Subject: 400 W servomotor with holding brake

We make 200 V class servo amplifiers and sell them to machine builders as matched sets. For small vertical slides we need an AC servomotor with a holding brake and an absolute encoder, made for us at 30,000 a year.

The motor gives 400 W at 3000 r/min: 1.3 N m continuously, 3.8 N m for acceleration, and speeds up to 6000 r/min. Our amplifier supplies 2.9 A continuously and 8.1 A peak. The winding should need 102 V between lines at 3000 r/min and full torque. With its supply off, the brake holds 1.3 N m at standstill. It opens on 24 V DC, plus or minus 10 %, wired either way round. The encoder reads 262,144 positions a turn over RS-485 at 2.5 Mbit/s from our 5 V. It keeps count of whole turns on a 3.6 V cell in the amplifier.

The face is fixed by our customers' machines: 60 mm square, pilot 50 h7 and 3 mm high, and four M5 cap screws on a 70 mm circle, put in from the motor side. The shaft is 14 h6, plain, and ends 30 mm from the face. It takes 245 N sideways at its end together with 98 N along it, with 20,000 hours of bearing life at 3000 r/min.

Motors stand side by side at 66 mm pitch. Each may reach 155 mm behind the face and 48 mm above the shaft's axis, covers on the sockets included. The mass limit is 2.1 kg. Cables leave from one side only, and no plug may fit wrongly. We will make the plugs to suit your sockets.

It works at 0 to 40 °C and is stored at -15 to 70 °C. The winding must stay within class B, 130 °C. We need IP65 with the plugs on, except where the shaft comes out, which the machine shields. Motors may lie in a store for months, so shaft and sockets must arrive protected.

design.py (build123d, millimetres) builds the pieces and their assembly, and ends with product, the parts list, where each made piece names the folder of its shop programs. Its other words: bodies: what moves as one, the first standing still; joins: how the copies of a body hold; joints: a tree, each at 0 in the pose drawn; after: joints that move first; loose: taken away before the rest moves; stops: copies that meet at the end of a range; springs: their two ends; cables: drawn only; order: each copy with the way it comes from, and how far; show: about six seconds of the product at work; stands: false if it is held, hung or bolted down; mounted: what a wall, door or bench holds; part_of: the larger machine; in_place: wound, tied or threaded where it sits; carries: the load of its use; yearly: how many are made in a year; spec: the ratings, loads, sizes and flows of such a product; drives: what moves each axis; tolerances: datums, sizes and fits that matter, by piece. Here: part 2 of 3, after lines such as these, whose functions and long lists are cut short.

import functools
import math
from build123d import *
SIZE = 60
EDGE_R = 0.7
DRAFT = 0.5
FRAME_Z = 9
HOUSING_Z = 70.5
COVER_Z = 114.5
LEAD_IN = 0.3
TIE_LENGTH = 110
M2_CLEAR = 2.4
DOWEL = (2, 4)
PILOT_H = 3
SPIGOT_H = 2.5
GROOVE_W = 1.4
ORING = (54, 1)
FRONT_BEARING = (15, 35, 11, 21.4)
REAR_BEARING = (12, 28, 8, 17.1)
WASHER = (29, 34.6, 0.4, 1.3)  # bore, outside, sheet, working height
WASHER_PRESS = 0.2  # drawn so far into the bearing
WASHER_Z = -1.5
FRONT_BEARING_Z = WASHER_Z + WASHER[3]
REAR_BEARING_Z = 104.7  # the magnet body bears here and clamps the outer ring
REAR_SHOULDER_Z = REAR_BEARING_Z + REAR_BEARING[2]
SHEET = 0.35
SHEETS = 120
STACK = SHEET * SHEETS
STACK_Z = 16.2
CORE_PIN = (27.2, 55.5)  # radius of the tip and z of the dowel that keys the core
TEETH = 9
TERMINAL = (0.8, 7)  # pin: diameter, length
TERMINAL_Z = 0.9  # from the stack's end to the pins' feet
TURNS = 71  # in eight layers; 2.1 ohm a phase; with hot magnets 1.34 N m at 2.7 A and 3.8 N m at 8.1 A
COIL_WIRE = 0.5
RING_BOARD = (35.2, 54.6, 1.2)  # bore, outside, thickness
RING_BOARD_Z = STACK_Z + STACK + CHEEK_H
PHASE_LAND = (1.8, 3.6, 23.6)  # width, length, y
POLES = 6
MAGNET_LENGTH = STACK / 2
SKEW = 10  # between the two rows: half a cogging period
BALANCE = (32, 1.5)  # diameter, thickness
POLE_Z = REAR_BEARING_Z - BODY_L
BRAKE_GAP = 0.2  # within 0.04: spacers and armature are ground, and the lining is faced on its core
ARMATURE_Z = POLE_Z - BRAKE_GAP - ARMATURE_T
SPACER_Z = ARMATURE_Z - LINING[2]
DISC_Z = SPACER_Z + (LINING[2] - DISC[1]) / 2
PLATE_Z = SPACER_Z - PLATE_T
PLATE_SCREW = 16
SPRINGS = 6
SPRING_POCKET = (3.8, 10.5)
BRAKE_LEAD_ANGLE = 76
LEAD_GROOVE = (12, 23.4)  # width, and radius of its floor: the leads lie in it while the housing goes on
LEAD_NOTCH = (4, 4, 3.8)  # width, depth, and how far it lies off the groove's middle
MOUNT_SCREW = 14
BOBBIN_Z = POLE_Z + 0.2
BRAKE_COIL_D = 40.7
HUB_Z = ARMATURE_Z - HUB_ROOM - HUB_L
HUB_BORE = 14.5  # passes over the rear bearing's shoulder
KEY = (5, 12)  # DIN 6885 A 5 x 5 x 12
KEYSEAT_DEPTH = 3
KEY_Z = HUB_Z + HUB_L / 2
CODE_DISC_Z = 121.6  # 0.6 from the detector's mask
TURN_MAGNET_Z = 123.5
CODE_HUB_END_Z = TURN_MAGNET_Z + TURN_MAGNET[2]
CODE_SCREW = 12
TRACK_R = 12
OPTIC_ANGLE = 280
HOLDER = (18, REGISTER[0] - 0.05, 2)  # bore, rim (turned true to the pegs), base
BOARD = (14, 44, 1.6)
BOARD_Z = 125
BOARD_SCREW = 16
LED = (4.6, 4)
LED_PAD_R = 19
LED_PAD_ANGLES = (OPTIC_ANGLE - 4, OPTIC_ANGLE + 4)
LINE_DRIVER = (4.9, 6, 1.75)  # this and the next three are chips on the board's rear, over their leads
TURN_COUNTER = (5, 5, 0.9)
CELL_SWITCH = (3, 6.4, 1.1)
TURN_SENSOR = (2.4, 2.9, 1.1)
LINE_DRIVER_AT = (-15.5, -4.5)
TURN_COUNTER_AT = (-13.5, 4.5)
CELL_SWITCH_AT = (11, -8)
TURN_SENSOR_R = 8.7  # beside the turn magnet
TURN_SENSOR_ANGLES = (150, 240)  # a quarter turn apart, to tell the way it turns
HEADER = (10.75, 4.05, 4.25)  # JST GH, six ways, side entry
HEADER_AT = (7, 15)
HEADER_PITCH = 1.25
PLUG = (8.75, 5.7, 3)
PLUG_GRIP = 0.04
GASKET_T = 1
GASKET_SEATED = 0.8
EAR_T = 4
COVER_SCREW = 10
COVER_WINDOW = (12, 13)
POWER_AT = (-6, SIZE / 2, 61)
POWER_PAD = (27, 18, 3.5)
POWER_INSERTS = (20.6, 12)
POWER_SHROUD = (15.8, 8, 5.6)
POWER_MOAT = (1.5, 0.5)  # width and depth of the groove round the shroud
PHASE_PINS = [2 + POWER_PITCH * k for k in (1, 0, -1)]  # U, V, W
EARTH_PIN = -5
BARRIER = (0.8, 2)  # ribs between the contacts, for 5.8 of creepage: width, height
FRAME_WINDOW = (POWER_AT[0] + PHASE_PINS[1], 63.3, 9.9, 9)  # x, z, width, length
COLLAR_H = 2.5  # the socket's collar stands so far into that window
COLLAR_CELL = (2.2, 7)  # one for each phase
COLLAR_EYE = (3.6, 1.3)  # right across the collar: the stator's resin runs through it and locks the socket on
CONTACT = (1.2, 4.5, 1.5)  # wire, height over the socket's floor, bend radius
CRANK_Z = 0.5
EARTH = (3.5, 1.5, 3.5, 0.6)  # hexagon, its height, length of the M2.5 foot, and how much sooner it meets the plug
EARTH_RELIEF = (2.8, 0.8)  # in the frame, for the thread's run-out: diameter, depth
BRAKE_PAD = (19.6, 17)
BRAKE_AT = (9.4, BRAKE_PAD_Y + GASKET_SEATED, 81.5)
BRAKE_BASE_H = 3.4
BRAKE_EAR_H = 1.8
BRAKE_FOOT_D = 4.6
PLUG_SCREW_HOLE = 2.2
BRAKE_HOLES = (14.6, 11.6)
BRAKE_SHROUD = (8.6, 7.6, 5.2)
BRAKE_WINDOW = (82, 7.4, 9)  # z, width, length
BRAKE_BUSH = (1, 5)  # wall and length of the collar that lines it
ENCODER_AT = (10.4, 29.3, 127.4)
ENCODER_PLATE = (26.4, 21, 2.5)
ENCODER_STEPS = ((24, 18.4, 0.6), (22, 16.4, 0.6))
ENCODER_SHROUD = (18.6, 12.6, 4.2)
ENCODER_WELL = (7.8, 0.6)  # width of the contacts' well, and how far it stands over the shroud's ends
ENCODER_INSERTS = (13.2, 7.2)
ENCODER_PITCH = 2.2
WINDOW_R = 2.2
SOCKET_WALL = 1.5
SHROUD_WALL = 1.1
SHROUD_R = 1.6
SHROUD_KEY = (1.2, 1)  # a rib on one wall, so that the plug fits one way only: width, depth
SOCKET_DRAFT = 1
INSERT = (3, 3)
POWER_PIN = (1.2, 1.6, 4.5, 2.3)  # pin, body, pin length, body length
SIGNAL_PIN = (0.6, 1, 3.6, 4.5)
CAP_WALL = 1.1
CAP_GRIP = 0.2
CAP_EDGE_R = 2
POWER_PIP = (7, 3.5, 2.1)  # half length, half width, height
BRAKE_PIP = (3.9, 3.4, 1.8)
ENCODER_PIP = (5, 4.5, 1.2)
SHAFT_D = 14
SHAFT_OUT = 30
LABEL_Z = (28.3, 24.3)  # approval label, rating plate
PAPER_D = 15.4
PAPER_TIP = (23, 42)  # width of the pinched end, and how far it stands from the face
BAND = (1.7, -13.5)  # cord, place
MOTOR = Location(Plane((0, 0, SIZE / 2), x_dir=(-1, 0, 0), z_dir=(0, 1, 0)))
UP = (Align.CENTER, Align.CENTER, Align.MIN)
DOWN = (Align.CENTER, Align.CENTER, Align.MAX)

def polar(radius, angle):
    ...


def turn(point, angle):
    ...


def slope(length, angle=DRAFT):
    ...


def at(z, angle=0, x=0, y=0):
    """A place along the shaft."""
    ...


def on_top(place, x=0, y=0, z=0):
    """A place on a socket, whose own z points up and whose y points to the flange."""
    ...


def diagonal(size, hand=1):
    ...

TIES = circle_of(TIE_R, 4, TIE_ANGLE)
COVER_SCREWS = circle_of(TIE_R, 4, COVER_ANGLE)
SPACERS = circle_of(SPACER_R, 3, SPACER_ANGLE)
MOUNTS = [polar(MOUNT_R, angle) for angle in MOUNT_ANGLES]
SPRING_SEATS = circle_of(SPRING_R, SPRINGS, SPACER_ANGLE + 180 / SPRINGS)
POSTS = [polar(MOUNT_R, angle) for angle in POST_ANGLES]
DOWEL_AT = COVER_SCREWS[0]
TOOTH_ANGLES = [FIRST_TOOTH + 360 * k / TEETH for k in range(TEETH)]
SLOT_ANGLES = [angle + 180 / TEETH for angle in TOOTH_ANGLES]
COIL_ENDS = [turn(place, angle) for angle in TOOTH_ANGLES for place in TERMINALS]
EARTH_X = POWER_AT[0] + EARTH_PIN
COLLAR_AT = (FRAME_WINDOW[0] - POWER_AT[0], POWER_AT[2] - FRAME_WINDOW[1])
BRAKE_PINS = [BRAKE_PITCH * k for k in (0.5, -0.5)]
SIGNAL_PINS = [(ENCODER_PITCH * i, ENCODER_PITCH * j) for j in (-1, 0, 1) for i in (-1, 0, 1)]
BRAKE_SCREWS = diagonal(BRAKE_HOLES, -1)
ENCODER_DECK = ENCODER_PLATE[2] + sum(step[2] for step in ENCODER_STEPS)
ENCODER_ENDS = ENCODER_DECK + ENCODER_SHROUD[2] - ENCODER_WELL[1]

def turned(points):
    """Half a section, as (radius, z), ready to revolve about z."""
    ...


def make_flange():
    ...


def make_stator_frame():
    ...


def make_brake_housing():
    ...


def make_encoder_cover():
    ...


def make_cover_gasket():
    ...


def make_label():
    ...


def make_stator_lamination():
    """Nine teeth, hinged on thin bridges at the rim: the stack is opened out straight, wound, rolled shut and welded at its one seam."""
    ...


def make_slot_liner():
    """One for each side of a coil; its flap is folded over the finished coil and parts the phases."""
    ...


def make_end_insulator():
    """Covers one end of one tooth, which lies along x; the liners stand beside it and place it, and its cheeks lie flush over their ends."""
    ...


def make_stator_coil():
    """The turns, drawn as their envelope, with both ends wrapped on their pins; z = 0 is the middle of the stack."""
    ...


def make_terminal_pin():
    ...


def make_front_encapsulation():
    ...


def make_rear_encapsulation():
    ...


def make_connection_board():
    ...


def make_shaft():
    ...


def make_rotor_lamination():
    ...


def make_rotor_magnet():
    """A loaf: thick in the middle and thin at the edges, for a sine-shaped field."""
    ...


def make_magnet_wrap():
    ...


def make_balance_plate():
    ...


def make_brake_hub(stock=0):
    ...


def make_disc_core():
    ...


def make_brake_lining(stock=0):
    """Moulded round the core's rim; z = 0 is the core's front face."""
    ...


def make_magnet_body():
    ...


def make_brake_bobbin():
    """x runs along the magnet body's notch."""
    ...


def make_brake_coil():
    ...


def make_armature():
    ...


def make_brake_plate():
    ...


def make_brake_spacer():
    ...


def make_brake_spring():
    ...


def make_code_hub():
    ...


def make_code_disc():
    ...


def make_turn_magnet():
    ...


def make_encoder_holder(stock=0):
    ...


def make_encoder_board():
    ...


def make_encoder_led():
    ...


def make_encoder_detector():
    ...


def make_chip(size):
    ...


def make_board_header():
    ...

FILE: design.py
def make_lead_plug():
    with BuildPart() as plug:
        Box(PLUG[0] + PLUG_GRIP, *PLUG[1:], align=(Align.CENTER, Align.MIN, Align.CENTER))
    return plug.part


# ================================================================ Sockets and caps
def drafted_block(width, depth, corner, z, height):
    """A round-cornered block on the plane at z, which narrows away from it."""
    with BuildPart() as block:
        for level, lean in ((z, 0), (z + height, slope(abs(height), SOCKET_DRAFT))):
            with BuildSketch(Plane.XY.offset(level)):
                RectangleRounded(width - 2 * lean, depth - 2 * lean, corner - lean)
        loft(ruled=True)
    return block.part


def shroud(size, z, key_x):
    """The wall round a socket's contacts, over which its plug or cap goes, with the key rib inside its front."""
    width, depth, height = size
    outside = drafted_block(width, depth, SHROUD_R, z, height)
    inside = drafted_block(width - 2 * SHROUD_WALL, depth - 2 * SHROUD_WALL, SHROUD_R - SHROUD_WALL / 2, z + height, -height)
    with BuildPart() as wall:
        add(outside)
        add(inside, mode=Mode.SUBTRACT)
        with BuildSketch(Plane.XY.offset(z)):
            with Locations((key_x, depth / 2 - SHROUD_WALL / 2)):
                Rectangle(SHROUD_KEY[0], SHROUD_KEY[1] + SHROUD_WALL / 2, align=(Align.CENTER, Align.MAX))
        extrude(amount=height, taper=DRAFT)
    return wall.part


def collar_eye():
    with BuildPart() as eye:
        with Locations(COLLAR_AT):
            Box(2 * SIZE, *COLLAR_EYE, align=DOWN)
    return eye.part


@functools.cache
def make_power_socket():
    width, depth, height = POWER_PAD
    pins, ceiling, moat = PHASE_PINS + [EARTH_PIN], height - SOCKET_WALL, POWER_MOAT[0]
    gaps = [(a + b) / 2 for a, b in zip(pins, pins[1:])]
    wall, eye = shroud(POWER_SHROUD, height, gaps[-1]), collar_eye()
    collar = drafted_block(FRAME_WINDOW[2] - 0.1, FRAME_WINDOW[3] - 0.1, WINDOW_R, ceiling, -ceiling - COLLAR_H)
    cell = drafted_block(*COLLAR_CELL, 0.9, -COLLAR_H, ceiling + COLLAR_H)
    with BuildPart() as socket:
        with BuildSketch():
            RectangleRounded(width, depth, EDGE_R)
        extrude(amount=height, taper=SOCKET_DRAFT)
        chamfer(socket.edges().group_by(Axis.Z)[-1], LEAD_IN)
        with BuildSketch():  # hollow underneath, over the earth contact's hexagon and the core's dowel
            RectangleRounded(width - 2 * SOCKET_WALL, depth - 2 * SOCKET_WALL, 1)
            with GridLocations(POWER_INSERTS[0] + INSERT[0], POWER_INSERTS[1] + INSERT[0], 2, 2):
                RectangleRounded(2.8 * INSERT[0], 2.8 * INSERT[0], 2.4, mode=Mode.SUBTRACT)
        extrude(amount=ceiling, mode=Mode.SUBTRACT)
        with BuildSketch(Plane.XY.offset(height)):
            RectangleRounded(POWER_SHROUD[0] + 2 * moat, POWER_SHROUD[1] + 2 * moat, SHROUD_R + moat)
            RectangleRounded(*POWER_SHROUD[:2], SHROUD_R, mode=Mode.SUBTRACT)
        extrude(amount=-POWER_MOAT[1], mode=Mode.SUBTRACT)
        add(wall)
        with Locations([(x, 0, height) for x in gaps]):
            Box(BARRIER[0], POWER_SHROUD[1] - SHROUD_WALL, BARRIER[1], align=UP)
        with Locations(COLLAR_AT):
            add(collar)
        with Locations([(x, COLLAR_AT[1]) for x in PHASE_PINS]):
            add(cell, mode=Mode.SUBTRACT)
        add(eye, mode=Mode.SUBTRACT)
        with BuildSketch():
            with GridLocations(*POWER_INSERTS, 2, 2):
                Circle(INSERT[0] / 2)
        extrude(amount=height, mode=Mode.SUBTRACT)
        with Locations([(x, 0, ceiling) for x in pins]):
            Cylinder(CONTACT[0] / 2 + 0.025, SOCKET_WALL, align=UP, mode=Mode.SUBTRACT)
    return socket.part


def make_brake_socket():
    wall, (lining, bush) = shroud(BRAKE_SHROUD, BRAKE_BASE_H, SHROUD_KEY[0]), BRAKE_BUSH
    width, length = BRAKE_WINDOW[1] - 0.4, BRAKE_WINDOW[2] - 0.4
    collar = drafted_block(width, length, WINDOW_R, 0, -bush)
    hollow = drafted_block(width - 2 * lining, length - 2 * lining, WINDOW_R - lining, -bush, bush + BRAKE_BASE_H - SOCKET_WALL)
    with BuildPart() as socket:
        with BuildSketch():
            RectangleRounded(*BRAKE_PAD, 2)
        extrude(amount=BRAKE_BASE_H, taper=SOCKET_DRAFT)
        with BuildSketch(Plane.XY.offset(BRAKE_EAR_H)):  # two corners are lowered for the screws
            with Locations([(x + math.copysign(2.7, x), y + math.copysign(2.7, y)) for x, y in BRAKE_SCREWS]):
                RectangleRounded(10, 10, 2.3)
        extrude(amount=BRAKE_BASE_H, mode=Mode.SUBTRACT)
        with Locations((0, BRAKE_AT[2] - BRAKE_WINDOW[0])):
            add(collar)
            add(hollow, mode=Mode.SUBTRACT)
        add(wall)
        with GridLocations(*BRAKE_HOLES, 2, 2):  # feet seat on the pad and set the gasket's squeeze
            Cylinder(BRAKE_FOOT_D / 2, GASKET_SEATED, align=DOWN)
        with Locations(BRAKE_SCREWS):
            Cylinder(M2_CLEAR / 2, 2 * BRAKE_BASE_H, mode=Mode.SUBTRACT)
        with BuildSketch():
            with Locations([(x, 0) for x in BRAKE_PINS]):
                Circle(POWER_PIN[1] / 2)
        extrude(amount=BRAKE_BASE_H, mode=Mode.SUBTRACT)
        with Locations([(*place, -GASKET_SEATED) for place in diagonal(BRAKE_HOLES)]):  # the plug's own screws draw two inserts up against a shoulder
            Cylinder(INSERT[0] / 2, INSERT[1], align=UP, mode=Mode.SUBTRACT)
            Cylinder(PLUG_SCREW_HOLE / 2, 2 * BRAKE_BASE_H, align=UP, mode=Mode.SUBTRACT)
    return socket.part


def make_socket_gasket():
    notch = BRAKE_FOOT_D / 2 + 0.2
    with BuildPart() as gasket:
        with BuildSketch():
            RectangleRounded(*BRAKE_PAD, 2)
            with Locations((0, BRAKE_AT[2] - BRAKE_WINDOW[0])):
                RectangleRounded(*BRAKE_WINDOW[1:], WINDOW_R, mode=Mode.SUBTRACT)
            with GridLocations(BRAKE_HOLES[0] + 2 * notch, BRAKE_HOLES[1] + 2 * notch, 2, 2):  # clear of the feet
                RectangleRounded(4 * notch, 4 * notch, notch, mode=Mode.SUBTRACT)
        extrude(amount=GASKET_T)
    return gasket.part


def make_encoder_socket():
    wall, well = shroud(ENCODER_SHROUD, ENCODER_DECK, ENCODER_PITCH / 2), ENCODER_WELL[0]
    with BuildPart() as socket:
        z = 0
        for (width, depth, height), corner in zip((ENCODER_PLATE, *ENCODER_STEPS), (1.5, 3.6, 2.8)):
            with BuildSketch(Plane.XY.offset(z)):
                RectangleRounded(width, depth, corner)
            extrude(amount=height, taper=SOCKET_DRAFT)
            z += height
        add(wall)
        with BuildSketch(Plane.XY.offset(ENCODER_DECK)):
            with Locations(diagonal(ENCODER_INSERTS, -1)):
                Circle(2.5)
        extrude(amount=ENCODER_SHROUD[2], taper=SOCKET_DRAFT)
        with BuildSketch(Plane.XY.offset(ENCODER_DECK)):  # two cross walls close the contacts' well
            with GridLocations(well + SHROUD_WALL, 0, 2, 1):
                Rectangle(SHROUD_WALL, ENCODER_SHROUD[1] - SHROUD_WALL)
        extrude(amount=ENCODER_SHROUD[2], taper=DRAFT)
        with BuildSketch(Plane.XY.offset(ENCODER_ENDS)):
            Rectangle(*ENCODER_PLATE[:2])
            Rectangle(well + 2 * SHROUD_WALL - 0.1, ENCODER_PLATE[1], mode=Mode.SUBTRACT)
        extrude(amount=ENCODER_WELL[1], mode=Mode.SUBTRACT)
        with BuildSketch():  # spigot, bonded into the cover's window
            RectangleRounded(COVER_WINDOW[0] - 0.1, COVER_WINDOW[1] - 0.1, 1.2)
        extrude(amount=-1.5, taper=SOCKET_DRAFT)
        with BuildSketch(Plane.XY.offset(-1.5)):
            RectangleRounded(COVER_WINDOW[0] - 2.6, COVER_WINDOW[1] - 2.6, 1)
        extrude(amount=1.5 + ENCODER_DECK - 2.2, taper=SOCKET_DRAFT, mode=Mode.SUBTRACT)
        with BuildSketch():
            with Locations(SIGNAL_PINS):
                Circle(SIGNAL_PIN[1] / 2)
        extrude(amount=ENCODER_DECK, mode=Mode.SUBTRACT)
        with BuildSketch(Plane.XY.offset(ENCODER_ENDS)):
            with Locations(diagonal(ENCODER_INSERTS, -1)):
                Circle(INSERT[0] / 2)
        extrude(amount=-ENCODER_SHROUD[2], mode=Mode.SUBTRACT)
    return socket.part


def cap_pip(pip, top):
    length, width, height = pip
    with BuildPart() as bump:
        with BuildSketch(Plane.XZ):
            with BuildLine():
                Spline((0, top + height), (width / 2, top + height * 0.55), (width, top - 0.3), tangents=((1, 0), (1, -0.7)))
                Polyline((width, top - 0.3), (width - 1, top - 0.8), (0, top - 0.8), (0, top + height))
            make_face()
        revolve(axis=Axis.Z)
    return scale(bump.part, (length / width, 1, 1), about=(0, 0, 0))


def cap(size, pip):
    width, depth, height = size
    top = height + CAP_WALL + 0.2
    outside = drafted_block(width + 2 * CAP_WALL, depth + 2 * CAP_WALL, SHROUD_R + CAP_WALL, 0, top)
    room, bump = drafted_block(width - 2 * CAP_GRIP, depth - 2 * CAP_GRIP, SHROUD_R, 0, height), cap_pip(pip, top)
    with BuildPart() as soft:
        add(outside)
        fillet(soft.edges().group_by(Axis.Z)[-1], CAP_EDGE_R)
        add(bump)
        add(room, mode=Mode.SUBTRACT)
    return soft.part


def make_power_cap():
    return cap(POWER_SHROUD, POWER_PIP)


def make_brake_cap():
    return cap(BRAKE_SHROUD, BRAKE_PIP)


def make_encoder_cap():
    return cap(ENCODER_SHROUD, ENCODER_PIP)


CONTACT_TOP = POWER_PAD[2] + CONTACT[1]
CONTACT_REACH = RING_BOARD_Z + RING_BOARD[2] + CONTACT[0] / 2 + 0.03 - POWER_AT[2]  # its tail lies on the connection board
CONTACT_TAIL = PHASE_LAND[2] - PHASE_LAND[1] / 2 + 0.2 - POWER_AT[1]


@functools.cache
def make_phase_contact():
    """A cranked pin: one end is the socket's contact, the other is soldered to its land from the frame's open end."""
    with BuildPart() as contact:
        with BuildLine(Plane.YZ):
            FilletPolyline((0, CONTACT_TOP), (0, CRANK_Z), (-CONTACT_REACH, CRANK_Z), (-CONTACT_REACH, CONTACT_TAIL), radius=CONTACT[2])
        with BuildSketch(Plane.XY.offset(CONTACT_TOP)):
            Circle(CONTACT[0] / 2)
        sweep()
        ends = contact.faces().filter_by(GeomType.PLANE)
        chamfer([face.edge() for face in ends], LEAD_IN)
    return contact.part


def make_earth_contact():
    """A round pin like the others, on a foot that is screwed into the frame."""
    flats, height, foot, lead = EARTH
    pin, top = CONTACT[0] / 2, CONTACT_TOP + lead
    with BuildPart() as contact:
        revolve(turned(shank(2.5, foot) + [(pin, 0), (pin, top - LEAD_IN), (pin - LEAD_IN, top), (0, top)]), Axis.Z)
        with BuildSketch():
            RegularPolygon(flats / 2, 6, major_radius=False)
        extrude(amount=height)
    return contact.part


# ================================================================ Bought parts
def contact_pin(size):
    pin, body, length, grip = size
    with BuildPart() as contact:
        Cylinder(pin / 2, length, align=UP)
        fillet(contact.edges().sort_by(Axis.Z)[-1], pin * 0.4)
        Cylinder(body / 2, grip, align=DOWN)
    return contact.part


def make_power_pin():
    return contact_pin(POWER_PIN)


def make_signal_pin():
    return contact_pin(SIGNAL_PIN)


def make_insert():
    with BuildPart() as insert:
        Cylinder(INSERT[0] / 2, INSERT[1], align=DOWN)
        Cylinder(2 / 2, INSERT[1], align=DOWN, mode=Mode.SUBTRACT)
    return insert.part


def shank(d, length):
    return [(0, -length), (0.38 * d, -length), (d / 2, 0.12 * d - length), (d / 2, 0)]


def make_pan_screw(d, length):
    """ISO 7045, cross recess."""
    head, height = {2: (4, 1.6), 2.5: (5, 2.1), 3: (5.6, 2.4)}[d]
    with BuildPart() as screw:
        revolve(turned(shank(d, length) + [(head / 2, 0), (head / 2, height), (0, height)]), Axis.Z)
        fillet(screw.edges().sort_by(Axis.Z)[-1], height * 0.58)
        with BuildSketch(Plane.XY.offset(height)):
            Rectangle(d, d / 5)
            Rectangle(d / 5, d)
        extrude(amount=-height * 0.55, mode=Mode.SUBTRACT)
    return screw.part


def make_socket_screw(d, length, button=False):
    """ISO 4762 cap head M3, or ISO 7380 button head M2.5."""
    head, key = ([(2.35, 0), (2.35, 0.25), (1.9, 0.85), (1, 1.4), (0, 1.4)], 1.5) if button else ([(2.75, 0), (2.75, 2.7), (2.5, 3), (0, 3)], 2.5)
    with BuildPart() as screw:
        revolve(turned(shank(d, length) + head), Axis.Z)
        with BuildSketch(Plane.XY.offset(head[-1][1])):
            RegularPolygon(key / 2, 6, major_radius=False)
        extrude(amount=-head[-1][1] * 0.55, mode=Mode.SUBTRACT)
    return screw.part


def make_dowel():
    """ISO 2338."""
    with BuildPart() as dowel:
        Cylinder(DOWEL[0] / 2, DOWEL[1], align=UP)
        chamfer(dowel.edges().filter_by(GeomType.CIRCLE), DOWEL[0] / 10)
    return dowel.part


def ball_track(bearing):
    """Pitch radius and radius of the row of balls."""
    bore, outside, _, _ = bearing
    return (bore + outside) / 4, 0.15 * (outside - bore)


def make_inner_ring(bearing):
    bore, _, width, outside = bearing
    pitch, ball = ball_track(bearing)
    with BuildPart() as inner:
        Cylinder(outside / 2, width, align=UP)
        Cylinder(bore / 2, width, align=UP, mode=Mode.SUBTRACT)
        with Locations((0, 0, width / 2)):
            Torus(pitch, ball + 0.02, mode=Mode.SUBTRACT)
    return inner.part


def make_outer_ring(bearing):
    """Outer ring, seals and the row of balls as one."""
    _, outside, width, inner = bearing
    rim, seal = outside / 2, inner / 2 + 0.25
    with BuildPart() as outer:
        revolve(turned([(seal, 0.3), (rim - 2.2, 0.3), (rim - 2.2, 0), (rim - 0.3, 0), (rim, 0.3), (rim, width - 0.3), (rim - 0.3, width), (rim - 2.2, width),
                        (rim - 2.2, width - 0.3), (seal, width - 0.3)]), Axis.Z)
        with Locations((0, 0, width / 2)):
            Torus(*ball_track(bearing))
    return outer.part


def make_wave_washer():
    bore, outside, sheet, high = WASHER
    wave = (high + WASHER_PRESS - sheet) / 2
    rim = lambda d: Edge.make_spline([(*polar(d / 2, a), wave + wave * math.cos(math.radians(3 * a))) for a in range(0, 360, 10)], periodic=True)
    with BuildPart() as washer:
        extrude(Face.make_surface_from_curves(rim(bore), rim(outside)), amount=sheet, dir=(0, 0, 1))
    return washer.part


def make_o_ring():
    with BuildPart() as seal:
        Torus(sum(ORING) / 2, ORING[1] / 2)
    return seal.part


def make_key():
    with BuildPart() as key:
        with BuildSketch():
            SlotOverall(KEY[1], KEY[0])
        extrude(amount=KEY[0])
    return key.part


def make_shaft_paper():
    """A sleeve of anti-rust paper, pinched flat beyond the shaft's end."""
    width, tip = PAPER_TIP
    with BuildPart() as paper:
        for wall, mode in ((0, Mode.ADD), ((PAPER_D - SHAFT_D) / 2 - 0.05, Mode.SUBTRACT)):
            r = PAPER_D / 2 - wall
            with BuildSketch(Plane.XY.offset(-PILOT_H - 0.2)):
                Circle(r)
            extrude(amount=PILOT_H + 0.2 - SHAFT_OUT, mode=mode)
            with BuildSketch(Plane.XY.offset(-SHAFT_OUT)):
                Circle(r)
            with BuildSketch(Plane.XY.offset(2 * wall - tip)):
                Ellipse(width / 2 - 2 * wall, 0.6)
            loft(ruled=True, mode=mode)
    return paper.part


def make_rubber_band():
    with BuildPart() as band:
        with Locations((0, 0, -0.45 * BAND[0]), (0, 0, 0.45 * BAND[0])):
            Torus((PAPER_D + BAND[0]) / 2, BAND[0] / 2)
    return band.part


if __name__ == "__main__":
    stator_lamination, rotor_lamination, magnet = make_stator_lamination(), make_rotor_lamination(), make_rotor_magnet()
    insulator, liner, coil, balance_plate = make_end_insulator(), make_slot_liner(), make_stator_coil(), make_balance_plate()
    dowel, spacer, spring, o_ring, label = make_dowel(), make_brake_spacer(), make_brake_spring(), make_o_ring(), make_label()
    power_pin, signal_pin, insert, terminal_pin, phase_contact = make_power_pin(), make_signal_pin(), make_insert(), make_terminal_pin(), make_phase_contact()
    tie_screw, cover_screw, board_screw, socket_screw = make_pan_screw(3, TIE_LENGTH), make_pan_screw(3, COVER_SCREW), make_pan_screw(2.5, BOARD_SCREW), make_pan_screw(2, 5)
    plate_screw, mount_screw = make_socket_screw(2.5, PLATE_SCREW, True), make_socket_screw(3, MOUNT_SCREW)
    turn_sensor = make_chip(TURN_SENSOR)
    FLIP = Rot(180, 0, 0)
    assembly = Compound(children=[
        at(0) * make_flange(),  # Flange-1
        at(FRAME_Z) * make_stator_frame(),  # Stator frame-1
        at(HOUSING_Z) * make_brake_housing(),  # Brake housing-1
        at(COVER_Z) * make_encoder_cover(),  # Encoder cover-1
        at(COVER_Z) * make_cover_gasket(),  # Cover gasket-1
        *[at(z) * o_ring for z in (FRAME_Z + GROOVE_W / 2, HOUSING_Z - GROOVE_W / 2)],  # O-ring
        at(CORE_PIN[1], 0, 0, CORE_PIN[0]) * Rot(-90, 0, 0) * dowel,  # Dowel-1
        at(HOUSING_Z - DOWEL[1] / 2, 0, *DOWEL_AT) * dowel,  # Dowel-2
        *[at(COVER_Z, 0, *p) * tie_screw for p in TIES],  # Tie screw, thread lock
        *[at(COVER_Z + EAR_T, 0, *p) * cover_screw for p in COVER_SCREWS],  # Cover screw, thread lock
        *[at(z, 0, way * SIZE / 2) * Rot(0, way * 90, 0) * label for way, z in zip((-1, 1), LABEL_Z)],  # Label
        *[at(STACK_Z + k * SHEET) * stator_lamination for k in range(SHEETS)],  # Stator lamination
        *[at(z, a) * side * insulator for z, side in ((STACK_Z, FLIP), (STACK_Z + STACK, Pos())) for a in TOOTH_ANGLES],  # End insulator
        *[at(STACK_Z + STACK + TERMINAL_Z, 0, *p) * terminal_pin for p in COIL_ENDS],  # Terminal pin
        *[at(STACK_Z + STACK / 2, a) * side * liner for side in (Pos(), FLIP) for a in SLOT_ANGLES],  # Slot liner
        *[at(STACK_Z + STACK / 2, a) * coil for a in TOOTH_ANGLES],  # Stator coil
        at(STACK_Z) * Rot(0, 180, 0) * make_front_encapsulation(),  # Front encapsulation-1
        at(STACK_Z + STACK) * make_rear_encapsulation(),  # Rear encapsulation-1
        at(RING_BOARD_Z) * make_connection_board(),  # Connection board-1
        at(0) * make_shaft(),  # Shaft-1
        *[(at(STACK_Z + k * SHEET) if k < SHEETS // 2 else at(STACK_Z + (k + 1) * SHEET, SKEW) * FLIP) * rotor_lamination for k in range(SHEETS)],  # Rotor lamination
        *[at(STACK_Z + row * MAGNET_LENGTH, row * SKEW + 360 * k / POLES) * magnet for row in (0, 1) for k in range(POLES)],  # Rotor magnet
        at(STACK_Z) * make_magnet_wrap(),  # Magnet wrap-1
        *[at(z) * balance_plate for z in (STACK_Z - BALANCE[1], STACK_Z + STACK)],  # Balance plate
        at(WASHER_Z) * make_wave_washer(),  # Wave washer-1
        at(FRONT_BEARING_Z) * make_inner_ring(FRONT_BEARING),  # Front bearing inner ring-1
        at(FRONT_BEARING_Z) * make_outer_ring(FRONT_BEARING),  # Front bearing outer ring-1
        at(REAR_BEARING_Z) * make_inner_ring(REAR_BEARING),  # Rear bearing inner ring-1
        at(REAR_BEARING_Z) * make_outer_ring(REAR_BEARING),  # Rear bearing outer ring-1
        at(KEY_Z, 0, HUB_BORE / 2 - KEYSEAT_DEPTH) * Rot(0, 90, 0) * make_key(),  # Hub key-1
        at(HUB_Z) * make_brake_hub(),  # Brake hub-1
        at(DISC_Z) * make_disc_core(),  # Disc core-1
        at(DISC_Z) * make_brake_lining(),  # Brake lining-1
        at(POLE_Z) * make_magnet_body(),  # Magnet body-1
        at(BOBBIN_Z, BRAKE_LEAD_ANGLE) * make_brake_bobbin(),  # Brake bobbin-1
        at(BOBBIN_Z) * make_brake_coil(),  # Brake coil-1
        *[at(POLE_Z - BRAKE_GAP, 0, *p) * spring for p in SPRING_SEATS],  # Brake spring
        at(ARMATURE_Z) * make_armature(),  # Armature-1
        *[at(SPACER_Z, 0, *p) * spacer for p in SPACERS],  # Brake spacer
        at(PLATE_Z) * make_brake_plate(),  # Brake plate-1
        *[at(PLATE_Z, 0, *p) * FLIP * plate_screw for p in SPACERS],  # Plate screw, thread lock
        *[at(COVER_Z, 0, *p) * mount_screw for p in MOUNTS],  # Brake screw, thread lock
        at(COVER_Z) * make_encoder_holder(),  # Encoder holder-1
        at(COVER_Z + HOLDER[2], 0, *polar(TRACK_R, OPTIC_ANGLE)) * make_encoder_led(),  # Encoder LED-1
        at(REAR_SHOULDER_Z) * make_code_hub(),  # Code hub-1
        at(CODE_DISC_Z) * make_code_disc(),  # Code disc-1
        at(TURN_MAGNET_Z) * make_turn_magnet(),  # Turn magnet-1
        at(CODE_HUB_END_Z) * make_socket_screw(3, CODE_SCREW),  # Code hub screw, thread lock-1
        at(BOARD_Z) * make_encoder_board(),  # Encoder board-1
        at(BOARD_Z, OPTIC_ANGLE, *polar(TRACK_R, OPTIC_ANGLE)) * make_encoder_detector(),  # Encoder detector-1
        at(BOARD_Z + BOARD[2], 0, *LINE_DRIVER_AT) * make_chip(LINE_DRIVER),  # Line driver-1
        at(BOARD_Z + BOARD[2], 0, *TURN_COUNTER_AT) * make_chip(TURN_COUNTER),  # Turn counter-1
        at(BOARD_Z + BOARD[2], 0, *CELL_SWITCH_AT) * make_chip(CELL_SWITCH),  # Cell switch-1
        *[at(BOARD_Z + BOARD[2], a, *polar(TURN_SENSOR_R, a)) * turn_sensor for a in TURN_SENSOR_ANGLES],  # Turn sensor
        at(BOARD_Z + BOARD[2], 0, *HEADER_AT) * make_board_header(),  # Board header-1
        at(BOARD_Z + BOARD[2] + HEADER[2] / 2, 0, HEADER_AT[0], HEADER_AT[1] + 1 - HEADER[1] / 2) * make_lead_plug(),  # Lead plug-1
        *[at(BOARD_Z + BOARD[2], 0, *p) * board_screw for p in POSTS],  # Board screw, thread lock
        on_top(POWER_AT) * make_power_socket(),  # Power socket-1
        on_top(POWER_AT, EARTH_PIN) * make_earth_contact(),  # Earth contact-1
        *[on_top(POWER_AT, x) * phase_contact for x in PHASE_PINS],  # Phase contact
        *[on_top(POWER_AT, *p, POWER_PAD[2]) * insert for p in diagonal(POWER_INSERTS) + diagonal(POWER_INSERTS, -1)],  # Insert
        on_top(POWER_AT, z=POWER_PAD[2]) * make_power_cap(),  # Power cap-1
        on_top(BRAKE_AT, z=-GASKET_SEATED) * make_socket_gasket(),  # Socket gasket-1
        on_top(BRAKE_AT) * make_brake_socket(),  # Brake socket-1
        *[on_top(BRAKE_AT, x, 0, BRAKE_BASE_H) * power_pin for x in BRAKE_PINS],  # Power pin
        *[on_top(BRAKE_AT, *p, INSERT[1] - GASKET_SEATED) * insert for p in diagonal(BRAKE_HOLES)],  # Insert
        *[on_top(BRAKE_AT, *p, BRAKE_EAR_H) * socket_screw for p in BRAKE_SCREWS],  # Socket screw, thread lock
        on_top(BRAKE_AT, z=BRAKE_BASE_H) * make_brake_cap(),  # Brake cap-1
        on_top(ENCODER_AT) * make_encoder_socket(),  # Encoder socket-1
        *[on_top(ENCODER_AT, *p, ENCODER_DECK) * signal_pin for p in SIGNAL_PINS],  # Signal pin
        *[on_top(ENCODER_AT, *p, ENCODER_ENDS) * insert for p in diagonal(ENCODER_INSERTS, -1)],  # Insert
        on_top(ENCODER_AT, z=ENCODER_DECK) * make_encoder_cap(),  # Encoder cap-1
        at(0) * make_shaft_paper(),  # Shaft paper-1
        at(BAND[1]) * make_rubber_band(),  # Rubber band-1
    ])


def world(x, y, z):
    return [round(v, 3) for v in (MOTOR * Pos(x, y, z)).position]


def way(x, y, z):
    return [round(-x, 3), round(z, 3), round(y, 3)]


def copies(name, count, first=1):
    return [f"{name}-{k}" for k in range(first, first + count)]

def made(name, material, finish, **more):
    return {name: {"folder": name.lower().replace(" ", "_"), "material": material, "finish": finish, **more}}


def bought(name, what, material, finish, grams, **more):
    return {name: {"bought": what, "material": material, "finish": finish, "grams": grams, **more}}


def put(names, direction, travel):
    return {"put": [names] if isinstance(names, str) else names, "from": direction, "travel": travel}


def drawing(datums, *features):
    return {"general": "ISO 2768-mK", **({"datums": datums} if datums else {}), "features": list(features)}


def fit(d, z, size, angle=180, **more):
    return {"at": [*(round(v, 3) for v in polar(d / 2, angle)), round(z, 3)], "size": size, **more}


def level(x, z, within):
    return {"at": [x, 0, round(z, 3)], "place": within}


def lead(d, colour, *points):
    return {"d": d, "finish": f"{colour} plastic", "through": [["stator", world(*p), way(*heading)] for p, heading in points]}


FRONT, REAR, ABOVE, BELOW = [0, -1, 0], [0, 1, 0], [0, 0, 1], [0, 0, -1]
AXIS = world(0, 0, 0)
SPIGOT_LAND = (GROOVE_W + SPIGOT_H - LEAD_IN) / 2
BLACK, PAINT = "#26262b plastic", "#2e2d34 paint"
STATOR_SHEETS, ROTOR_SHEETS, MAGNETS = copies("Stator lamination", SHEETS), copies("Rotor lamination", SHEETS), copies("Rotor magnet", 2 * POLES)
COILS, LINERS, INSULATORS = copies("Stator coil", TEETH), copies("Slot liner", 2 * TEETH), copies("End insulator", 2 * TEETH)
TERMINAL_PINS, PHASE_CONTACTS = copies("Terminal pin", 2 * TEETH), copies("Phase contact", 3)
TIE_SCREW, PLATE_SCREW_NAME, BRAKE_SCREW = "Tie screw, thread lock", "Plate screw, thread lock", "Brake screw, thread lock"
HUB_SCREW = "Code hub screw, thread lock"
ENCODER_CHIPS = ["Line driver-1", "Turn counter-1", "Cell switch-1", *copies("Turn sensor", 2)]
COVER_SCREW_NAME, BOARD_SCREW_NAME, SOCKET_SCREW = "Cover screw, thread lock", "Board screw, thread lock", "Socket screw, thread lock"
BRAKE_TAIL = BRAKE_AT[1] + BRAKE_BASE_H - POWER_PIN[3]
SIGNAL_TAIL = ENCODER_AT[1] + ENCODER_DECK - SIGNAL_PIN[3]
PLUG_END = HEADER_AT[1] + 1 - HEADER[1] / 2 + PLUG[1]
PLUG_Z = BOARD_Z + BOARD[2] + HEADER[2] / 2
LOOP, LOOP_PITCH = (5, 9, 133.4, 5), 0.75  # x, y, z and inner radius of the encoder leads' loop


def encoder_lead(k, pin, colour):
    """One loop behind the board, so that the cover lifts far enough to reach the plug."""
    x, z, radius = LOOP[0], LOOP[2], LOOP[3] + k * LOOP_PITCH
    down, up = (0, -1, 0), (0, 1, 0)
    return lead(0.7, colour, ((ENCODER_AT[0] + SIGNAL_PINS[pin][0], SIGNAL_TAIL, ENCODER_AT[2] - SIGNAL_PINS[pin][1]), down),
                ((x + radius, HEADER_AT[1], z), down), ((x + radius, LOOP[1], z), down), ((x, LOOP[1] - radius, z), (-1, 0, 0)), ((x - radius, LOOP[1], z), up),
                ((x - radius, PLUG_END - 1, z), up), (((x - radius + plug_way(k)) / 2, PLUG_END + 3 + k * LOOP_PITCH * 0.7, (z + PLUG_Z) / 2), (plug_way(k) - x + radius, 0, PLUG_Z - z)),
                ((plug_way(k), PLUG_END, PLUG_Z), down))


def plug_way(k):
    return HEADER_AT[0] + (k - 2.5) * HEADER_PITCH


def brake_lead(pin, out):
    """Down from its pin, round a hairpin in the magnet body's groove, and in by the notch, out off the groove's middle. Pulled straight, it reaches the crimping tool."""
    x, z, bend, lane = BRAKE_AT[0] + pin, BRAKE_AT[2], 3, LEAD_GROOVE[1] + 1
    cos, sin = polar(1, BRAKE_LEAD_ANGLE)
    back, turn_z, coil_z = (lane * cos - x) / sin, REAR_BEARING_Z - 7, BOBBIN_Z + 1.5

    def groove(radius, across, along):
        return (*turn((radius, across), BRAKE_LEAD_ANGLE), along)

    return lead(0.9, "yellow", ((x, BRAKE_TAIL, z), (0, -1, 0)), ((x, groove(lane, back, z)[1] + bend, z), (0, -1, 0)), (groove(lane, back, z + bend), (0, 0, 1)),
                (groove(lane, back, turn_z), (0, 0, 1)), (groove(lane, (back + out) / 2, turn_z + (out - back) / 2), groove(0, 1, 0)), (groove(lane, out, turn_z), (0, 0, -1)),
                (groove(lane, out, coil_z + bend), (0, 0, -1)), (groove(lane - bend, out, coil_z), groove(-1, 0, 0)),
                (groove(math.sqrt(BRAKE_COIL_D ** 2 / 4 - out ** 2), out, coil_z), groove(-1, 0, 0)))


# Rails and their loads; amplifier (with breaker and overload trip), fused brake supply, relay, surge absorber and emergency stop are in the machine's cabinet.
#   U, V, W: 3 AC 102 V from the amplifier, 2.9 A rated, 8.1 A peak; keyed power socket > three 1.1 mm2 contacts > connection board > terminal pins > nine coils in star
#   Earth: power socket's leading contact, screwed to bare metal of the frame
#   24 V DC, 0.33 A, either polarity, through the brake relay and the stop contact; brake socket > two leads > brake coil
#   5 V, 0.1 A from the amplifier, 3.6 V backup cell, RS-485 pair at 2.5 Mbit/s, shield; keyed encoder socket > six leads > keyed plug > encoder board
#   Encoder LED: 13 mA from the board through its resistor, on two leads
#   Cell switch: makes 3.3 V from the 5 V, and puts turn counter and turn sensors on the 3.6 V cell, at 6 uA, when the 5 V is off
LEADS = [
    *[brake_lead(pin, LEAD_NOTCH[2] + side) for pin, side in zip(BRAKE_PINS, (1.1, 0))],
    *[encoder_lead(k, pin, colour) for k, (pin, colour) in enumerate(((0, "red"), (3, "black"), (1, "blue"), (4, "violet"), (2, "orange"), (5, "grey")))],
    *[lead(0.5, colour, ((*polar(TRACK_R + LED[0] / 2 - 0.1, (angle + 2 * OPTIC_ANGLE) / 3), COVER_Z + HOLDER[2] + 1), (*polar(1, angle), 0)),
           ((*polar(LED_PAD_R, angle), CODE_DISC_Z), (0, 0, 1)), ((*polar(LED_PAD_R, angle), BOARD_Z), (0, 0, 1))) for angle, colour in zip(LED_PAD_ANGLES, ("red", "black"))],
]

product = {
    "name": "400 W AC servomotor with holding brake and absolute encoder",
    "yearly": 30000,
    "pieces": {
        **made("Flange", "aluminium A380", "aluminium"),
        **made("Stator frame", "aluminium 6061-T6", PAINT,
               threads=[{"male": False, "d": 2.5, "pitch": 0.45, "from": [EARTH_X, SIZE / 2 - EARTH_RELIEF[1], POWER_AT[2] - FRAME_Z], "to": [EARTH_X, SIZE / 2 - EARTH[2] - 0.7, POWER_AT[2] - FRAME_Z]}]),
        **made("Brake housing", "aluminium A380", PAINT),
        **made("Encoder cover", "PBT-GF30 V0", "#2e2d34 plastic"),
        **made("Cover gasket", "rubber NBR", "black rubber"),
        **made("Label", "PET", "white plastic"),
        **made("Stator lamination", "electrical steel M270-35A", "steel"),
        **made("End insulator", "PBT-GF30 V0", "#e8e2cf plastic"),
        **made("Slot liner", "PET", "#f1eee4 plastic"),
        **made("Connection board", "FR4", "green"),
        **made("Shaft", "steel C45", "steel"),
        **made("Rotor lamination", "electrical steel M270-35A", "steel"),
        **made("Balance plate", "brass C260", "brass"),
        **made("Brake hub", "sintered steel", "steel"),
        **made("Disc core", "steel DC01", "steel"),
        **made("Brake lining", "bakelite", "#5a4632 plastic"),  # a phenolic friction compound with a friction of 0.3 or more
        **made("Magnet body", "mild steel S235", "zinc steel"),
        **made("Brake bobbin", "PBT-GF30 V0", "#e8e2cf plastic"),
        **made("Brake spring", "spring steel", "steel"),
        **made("Armature", "mild steel S235", "zinc steel"),
        **made("Brake spacer", "free-cutting steel 11SMnPb30", "zinc steel"),
        **made("Brake plate", "mild steel S235", "zinc steel"),
        **made("Encoder holder", "PPS-GF40", BLACK),
        **made("Code hub", "aluminium 6061-T6", "aluminium"),
        **made("Encoder board", "FR4", "green"),
        **made("Power socket", "PBT-GF30 V0", "#2e2d34 plastic"),
        **made("Earth contact", "brass C260", "tin", threads=[{"male": True, "d": 2.5, "pitch": 0.45, "from": [0, 0, 0], "to": [0, 0, -EARTH[2]]}]),
        **made("Phase contact", "brass C260", "tin"),
        **made("Socket gasket", "rubber NBR", "black rubber"),
        **made("Brake socket", "PBT-GF30 V0", BLACK),
        **made("Encoder socket", "PBT-GF30 V0", BLACK),
        **made("Power cap", "TPE", "#141416 plastic"),
        **made("Brake cap", "TPE", "#141416 plastic"),
        **made("Encoder cap", "TPE", "#141416 plastic"),
        **bought("Stator coil", f"enamelled copper winding wire {COIL_WIRE} mm, grade 2, class F, {TURNS} turns", "copper", "copper", 14.5),
        **bought("Terminal pin", f"bobbin terminal pin {TERMINAL[0]} x {TERMINAL[1]}, barbed, tinned brass", "brass", "tin", 0.03),
        **bought("Brake coil", "enamelled copper winding wire 0.224 mm, 1540 turns: brake coil 24 V 7.9 W, 73 ohm, for 1.3 N m", "copper", "copper", 60),
        **bought("Front encapsulation", "filled epoxy potting resin, class F", "epoxy resin", "#3a3632 plastic", 6.3),
        **bought("Rear encapsulation", "filled epoxy potting resin, class F", "epoxy resin", "#3a3632 plastic", 12.8),
        **bought("Rotor magnet", "neodymium arc magnet N45SH, 13 x 3 x 21, magnetised across", "neodymium magnet", "nickel", 5.3),
        **bought("Magnet wrap", "glass-fibre banding tape 0.1 mm, epoxy impregnated", "glass fibre", "#c9c08a plastic", 0.9),
        **bought("Wave washer", "wave spring washer for bearing 6202, 34.6 x 29 x 0.4, 2.6 high when free, 60 N at 1.3", "spring steel", "bright steel", 0.878, flexible=True),
        **bought("Hub key", "parallel key DIN6885 A 5 x 5 x 12, steel C45", "steel C45", "steel", 2.1),
        **bought("Code disc", "chrome-on-glass code disc 30 x 12 x 1, absolute 18 bit", "glass", "chrome", 1.5),
        **bought("Turn magnet", "ring magnet 12 x 8 x 3, magnetised across, neodymium", "neodymium magnet", "nickel", 1.41),
        **bought("Encoder LED", "infrared LED 850 nm 20 mA with collimating lens, 4.6 x 4", "epoxy resin", "#b9a6d8 plastic", 0.2),
        **bought("Encoder detector", "optical encoder sensor chip with its mask, absolute 18 bit, 3.3 V", "epoxy resin", BLACK, 0.15),
        **bought("Line driver", "RS-485 transceiver 5 V, 10 Mbit/s, SO-8", "epoxy resin", BLACK, 0.08),
        **bought("Turn counter", "microcontroller 3.3 V with 2.5 Mbit/s serial port, 1 uA asleep, QFN 5 x 5", "epoxy resin", BLACK, 0.05),
        **bought("Cell switch", "3.3 V regulator with switch-over to a backup cell, 2 uA, TSSOP-8", "epoxy resin", BLACK, 0.04),
        **bought("Turn sensor", "TMR magnetic latch, senses along the board, 1.5 uA, 1 kHz, SOT-23", "epoxy resin", BLACK, 0.01),
        **bought("Board header", "JST GH header SM06B-GHS-TB, 6 ways", "PA6", "#efe9d8 plastic", 0.25),
        **bought("Lead plug", "JST GH plug GHR-06V-S, 6 ways, keyed, with crimped contacts", "PBT-GF30", "white plastic", 0.15),
        **bought("Power pin", "crimp pin contact 1.2 mm, 250 V 10 A, barbed", "brass", "gold", 0.08),
        **bought("Signal pin", "crimp pin contact 0.6 mm, 1 A, barbed, gold plated", "brass", "gold", 0.04),
        **bought("Shaft paper", "anti-rust VCI paper sleeve for a 14 mm shaft", "paper", "#dd7a38 paint", 0.6),
        **bought("Rubber band", "rubber band, two turns", "rubber NR", "#e8774a rubber", 0.25),
        "Front bearing inner ring": {"bought": "BEARING 6202"},
        "Front bearing outer ring": {"bought": "BEARING 6202"},
        "Rear bearing inner ring": {"bought": "BEARING 6001"},
        "Rear bearing outer ring": {"bought": "BEARING 6001"},
        "O-ring": {"bought": f"ORING {ORING[0]}x{ORING[1]}"},
        "Insert": {"bought": "INSERT M2x3", "finish": "nickel"},
        **bought(TIE_SCREW, f"pan head tie screw M3 x {TIE_LENGTH}, class 8.8, cross recess", "bolt steel 23MnB4", "zinc steel", 6.5,
                 threads=[{"male": True, "d": 3, "pitch": 0.5, "from": [0, 0, 15 - TIE_LENGTH], "to": [0, 0, -TIE_LENGTH]}]),
        COVER_SCREW_NAME: {"bought": f"ISO7045 M3x{COVER_SCREW}", "finish": "zinc steel"},
        BOARD_SCREW_NAME: {"bought": f"ISO7045 M2.5x{BOARD_SCREW}", "finish": "zinc steel"},
        SOCKET_SCREW: {"bought": "ISO7045 M2x5", "finish": "zinc steel"},
        "Dowel": {"bought": f"ISO2338 {DOWEL[0]}x{DOWEL[1]}"},
        PLATE_SCREW_NAME: {"bought": f"ISO7380 M2.5x{PLATE_SCREW}"},
        BRAKE_SCREW: {"bought": f"ISO4762 M3x{MOUNT_SCREW}"},
        HUB_SCREW: {"bought": f"ISO4762 M3x{CODE_SCREW}"},
    },
    "bodies": {
        "stator": ["Flange-1"],
        "rotor": ["Shaft-1", *ROTOR_SHEETS, *MAGNETS, "Magnet wrap-1", *copies("Balance plate", 2), "Front bearing inner ring-1", "Rear bearing inner ring-1",
                  "Hub key-1", "Brake hub-1", "Code hub-1", "Code disc-1", "Turn magnet-1", f"{HUB_SCREW}-1"],
        "armature": ["Armature-1"],
        "brake disc": ["Disc core-1", "Brake lining-1"],
        "shaft wrap": ["Shaft paper-1", "Rubber band-1"],
    },
    "joins": [
        *[[a, b, "weld"] for a, b in zip(STATOR_SHEETS, STATOR_SHEETS[1:])],  # laser seams along the grooves
        *[[sheet, "Stator frame-1", "press"] for sheet in STATOR_SHEETS],  # shrunk in
        *[[name, "Stator frame-1", "press"] for name in copies("Dowel", 2)],
        *[[COILS[k % TEETH], name, "tie"] for k, name in enumerate(INSULATORS)],
        *[[name, INSULATORS[TEETH + k // 2], "press"] for k, name in enumerate(TERMINAL_PINS)],
        *[[COILS[k // 2], name, "solder"] for k, name in enumerate(TERMINAL_PINS)],
        *[[name, "Connection board-1", "solder"] for name in TERMINAL_PINS + PHASE_CONTACTS],
        *[[f"{end} encapsulation-1", other, "glue"] for end in ("Front", "Rear") for other in ("Stator frame-1", *COILS)],
        *[["Rear encapsulation-1", name, "glue"] for name in ("Connection board-1", "Power socket-1")],
        *[[sheet, "Shaft-1", "press"] for sheet in ROTOR_SHEETS],  # on the knurl
        ["Balance plate-1", ROTOR_SHEETS[0], "glue"],
        ["Balance plate-2", ROTOR_SHEETS[-1], "glue"],
        *[[name, f"Balance plate-{k // POLES + 1}", "glue"] for k, name in enumerate(MAGNETS)],
        *[["Magnet wrap-1", name, "glue"] for name in MAGNETS],  # cured in place
        *[[name, "Shaft-1", "press"] for name in ("Front bearing inner ring-1", "Rear bearing inner ring-1")],
        ["Brake hub-1", "Shaft-1", "press"],  # up to its shoulder, with an anaerobic retaining compound for 175 C on the seat and the key
        ["Brake lining-1", "Disc core-1", "overmould"],
        ["Brake coil-1", "Brake bobbin-1", "tie"],
        ["Brake bobbin-1", "Magnet body-1", "glue"],  # potted
        ["Code disc-1", "Code hub-1", "glue"],
        ["Turn magnet-1", "Code hub-1", "glue"],
        ["Encoder LED-1", "Encoder holder-1", "glue"],
        ["Encoder detector-1", "Encoder board-1", "solder"],
        *[[name, "Encoder board-1", "solder"] for name in ENCODER_CHIPS],
        ["Board header-1", "Encoder board-1", "solder"],
        ["Lead plug-1", "Board header-1", "press"],  # it has a latch too
        ["Power socket-1", "Stator frame-1", "glue"],  # rim and collar, on bare metal, with an epoxy that seals them too
        *[[name, "Power socket-1", "glue"] for name in PHASE_CONTACTS + ["Earth contact-1"]],
        ["Encoder socket-1", "Encoder cover-1", "glue"],
        # Pins are barbed, inserts knurled and melted in; both are drawn plain and size on size
        *[[name, "Power socket-1", "press"] for name in copies("Insert", 4) + ["Power cap-1"]],
        *[[name, "Brake socket-1", "press"] for name in copies("Power pin", 2) + copies("Insert", 2, 5) + ["Brake cap-1"]],
        *[[name, "Encoder socket-1", "press"] for name in copies("Signal pin", 9) + copies("Insert", 2, 7) + ["Encoder cap-1"]],
        *[[name, "Stator frame-1", "glue"] for name in copies("Label", 2)],
        ["Rubber band-1", "Shaft paper-1", "tie"],  # stretched over it twice
    ],
    "joints": [
        {"name": "shaft", "type": "hinge", "on": "stator", "moves": "rotor", "at": AXIS, "axis": FRONT, "after": {"brake": BRAKE_GAP}},
        # The springs shut the brake and its coil opens it
        {"name": "brake", "type": "slide", "on": "stator", "moves": "armature", "at": world(0, 0, ARMATURE_Z), "axis": REAR, "range": [0, BRAKE_GAP]},
        {"name": "disc float", "type": "slide", "on": "rotor", "moves": "brake disc", "at": world(0, 0, DISC_Z), "axis": REAR, "range": [0, BRAKE_GAP], "after": {"brake": BRAKE_GAP}},
        # Packing, which is pulled off and thrown away
        {"name": "unwrap", "type": "slide", "on": "rotor", "moves": "shaft wrap", "at": world(0, 0, -SHAFT_OUT), "axis": FRONT, "range": [0, SHAFT_OUT], "loose": True},
    ],
    "stops": [
        {"joint": "brake", "at": 0, "between": ["Armature-1", "Brake lining-1"]},
        {"joint": "brake", "at": BRAKE_GAP, "between": ["Armature-1", "Magnet body-1"]},
        {"joint": "disc float", "at": 0, "between": ["Brake lining-1", "Brake plate-1"]},
        {"joint": "disc float", "at": BRAKE_GAP, "between": ["Brake lining-1", "Armature-1"]},
    ],
    "springs": [{"copy": name, "from": ["armature", world(*p, POLE_Z - BRAKE_GAP)], "to": ["stator", world(*p, POLE_Z + SPRING_POCKET[1])]}
                for name, p in zip(copies("Brake spring", SPRINGS), SPRING_SEATS)],
    "drives": [
        {"joint": "shaft", "by": ["Stator coil-1", "Rotor magnet-1"], "rated": 1.3, "peak": 3.8, "speed": 6000 * 6, "brake": True},
    ],
    "cables": LEADS,
    "order": [
        {"group": "stator", "steps": [
            {"group": "core", "steps": [
                {"put": STATOR_SHEETS[:1]}, *[put(sheet, REAR, 10) for sheet in STATOR_SHEETS[1:]],
                put(LINERS[:TEETH], REAR, 60), put(LINERS[TEETH:], REAR, 60), put(INSULATORS[:TEETH], FRONT, 10), put(INSULATORS[TEETH:], REAR, 10), put(TERMINAL_PINS, REAR, 10),
                {"put": COILS, "in_place": "wound"}]},  # with the core opened at its hinges; then it is closed on a mandrel and its seam welded
            {"put": ["Stator frame-1"]}, put("Dowel-1", ABOVE, 10), put("Dowel-2", REAR, 10), put("@core", REAR, 70),
            put("Connection board-1", REAR, 15), put("Earth contact-1", ABOVE, 10),
            {"group": "power socket", "steps": [{"put": ["Power socket-1"]}, put(copies("Insert", 4), ABOVE, 12), put(PHASE_CONTACTS, BELOW, 12)]},
            put("@power socket", ABOVE, 15),
            {"put": ["Front encapsulation-1"], "in_place": "poured"}, {"put": ["Rear encapsulation-1"], "in_place": "poured"}]},
        {"group": "rotor", "steps": [
            {"put": ["Shaft-1"]}, put("Balance plate-1", REAR, 110), *[put(sheet, REAR, 110) for sheet in ROTOR_SHEETS],  # threaded on the press tool's two pins and pressed on at one stroke
            put("Balance plate-2", REAR, 70),
            *[put(name, way(*polar(1, k // POLES * SKEW + 360 * k / POLES), 0), 10) for k, name in enumerate(MAGNETS)],
            {"put": ["Magnet wrap-1"], "in_place": "wound"},
            put("Hub key-1", way(1, 0, 0), 10), put("Brake hub-1", REAR, 60)]},
        {"group": "brake", "steps": [
            {"group": "field coil", "steps": [{"put": ["Brake bobbin-1"]}, {"put": ["Brake coil-1"], "in_place": "wound"}]},
            {"group": "disc", "steps": [{"put": ["Disc core-1"]}, put("Brake lining-1", REAR, 10)]},  # moulded on
            {"put": ["Magnet body-1"]}, put("@field coil", FRONT, 20), put(copies("Brake spring", SPRINGS), FRONT, 15), put(copies("Brake spacer", 3), FRONT, 15),
            put("Armature-1", FRONT, 15), put("@disc", FRONT, 15), put("Brake plate-1", FRONT, 10), put(copies(PLATE_SCREW_NAME, 3), FRONT, 20)]},  # tightened with the disc on a gauge hub
        {"put": ["@rotor"]}, put("@brake", REAR, 60),  # in the open, turned until its spline drops onto the hub; nothing is pressed before that
        put(["Rear bearing inner ring-1", "Rear bearing outer ring-1"], REAR, 20),  # by its inner ring, with the shaft's bare collar on the anvil
        {"group": "housing", "steps": [{"put": ["Brake housing-1"]}, put("O-ring-2", FRONT, 10)]}, put("@housing", REAR, 60),
        put(copies(BRAKE_SCREW, 3), REAR, 20),  # the shaft turns the brake until their holes meet
        put("@stator", FRONT, 120),  # on a guide, with the shaft between centres
        put(["Front bearing inner ring-1", "Front bearing outer ring-1"], FRONT, 50),  # by its inner ring, with the shaft's tail on the anvil
        {"group": "flange", "steps": [{"put": ["Flange-1"]}, put("O-ring-1", REAR, 10), put("Wave washer-1", REAR, 20)]},  # the seat's grease keeps the washer in
        put("@flange", FRONT, 50), put(copies(TIE_SCREW, 4), REAR, 120),
        put("Socket gasket-1", ABOVE, 10),
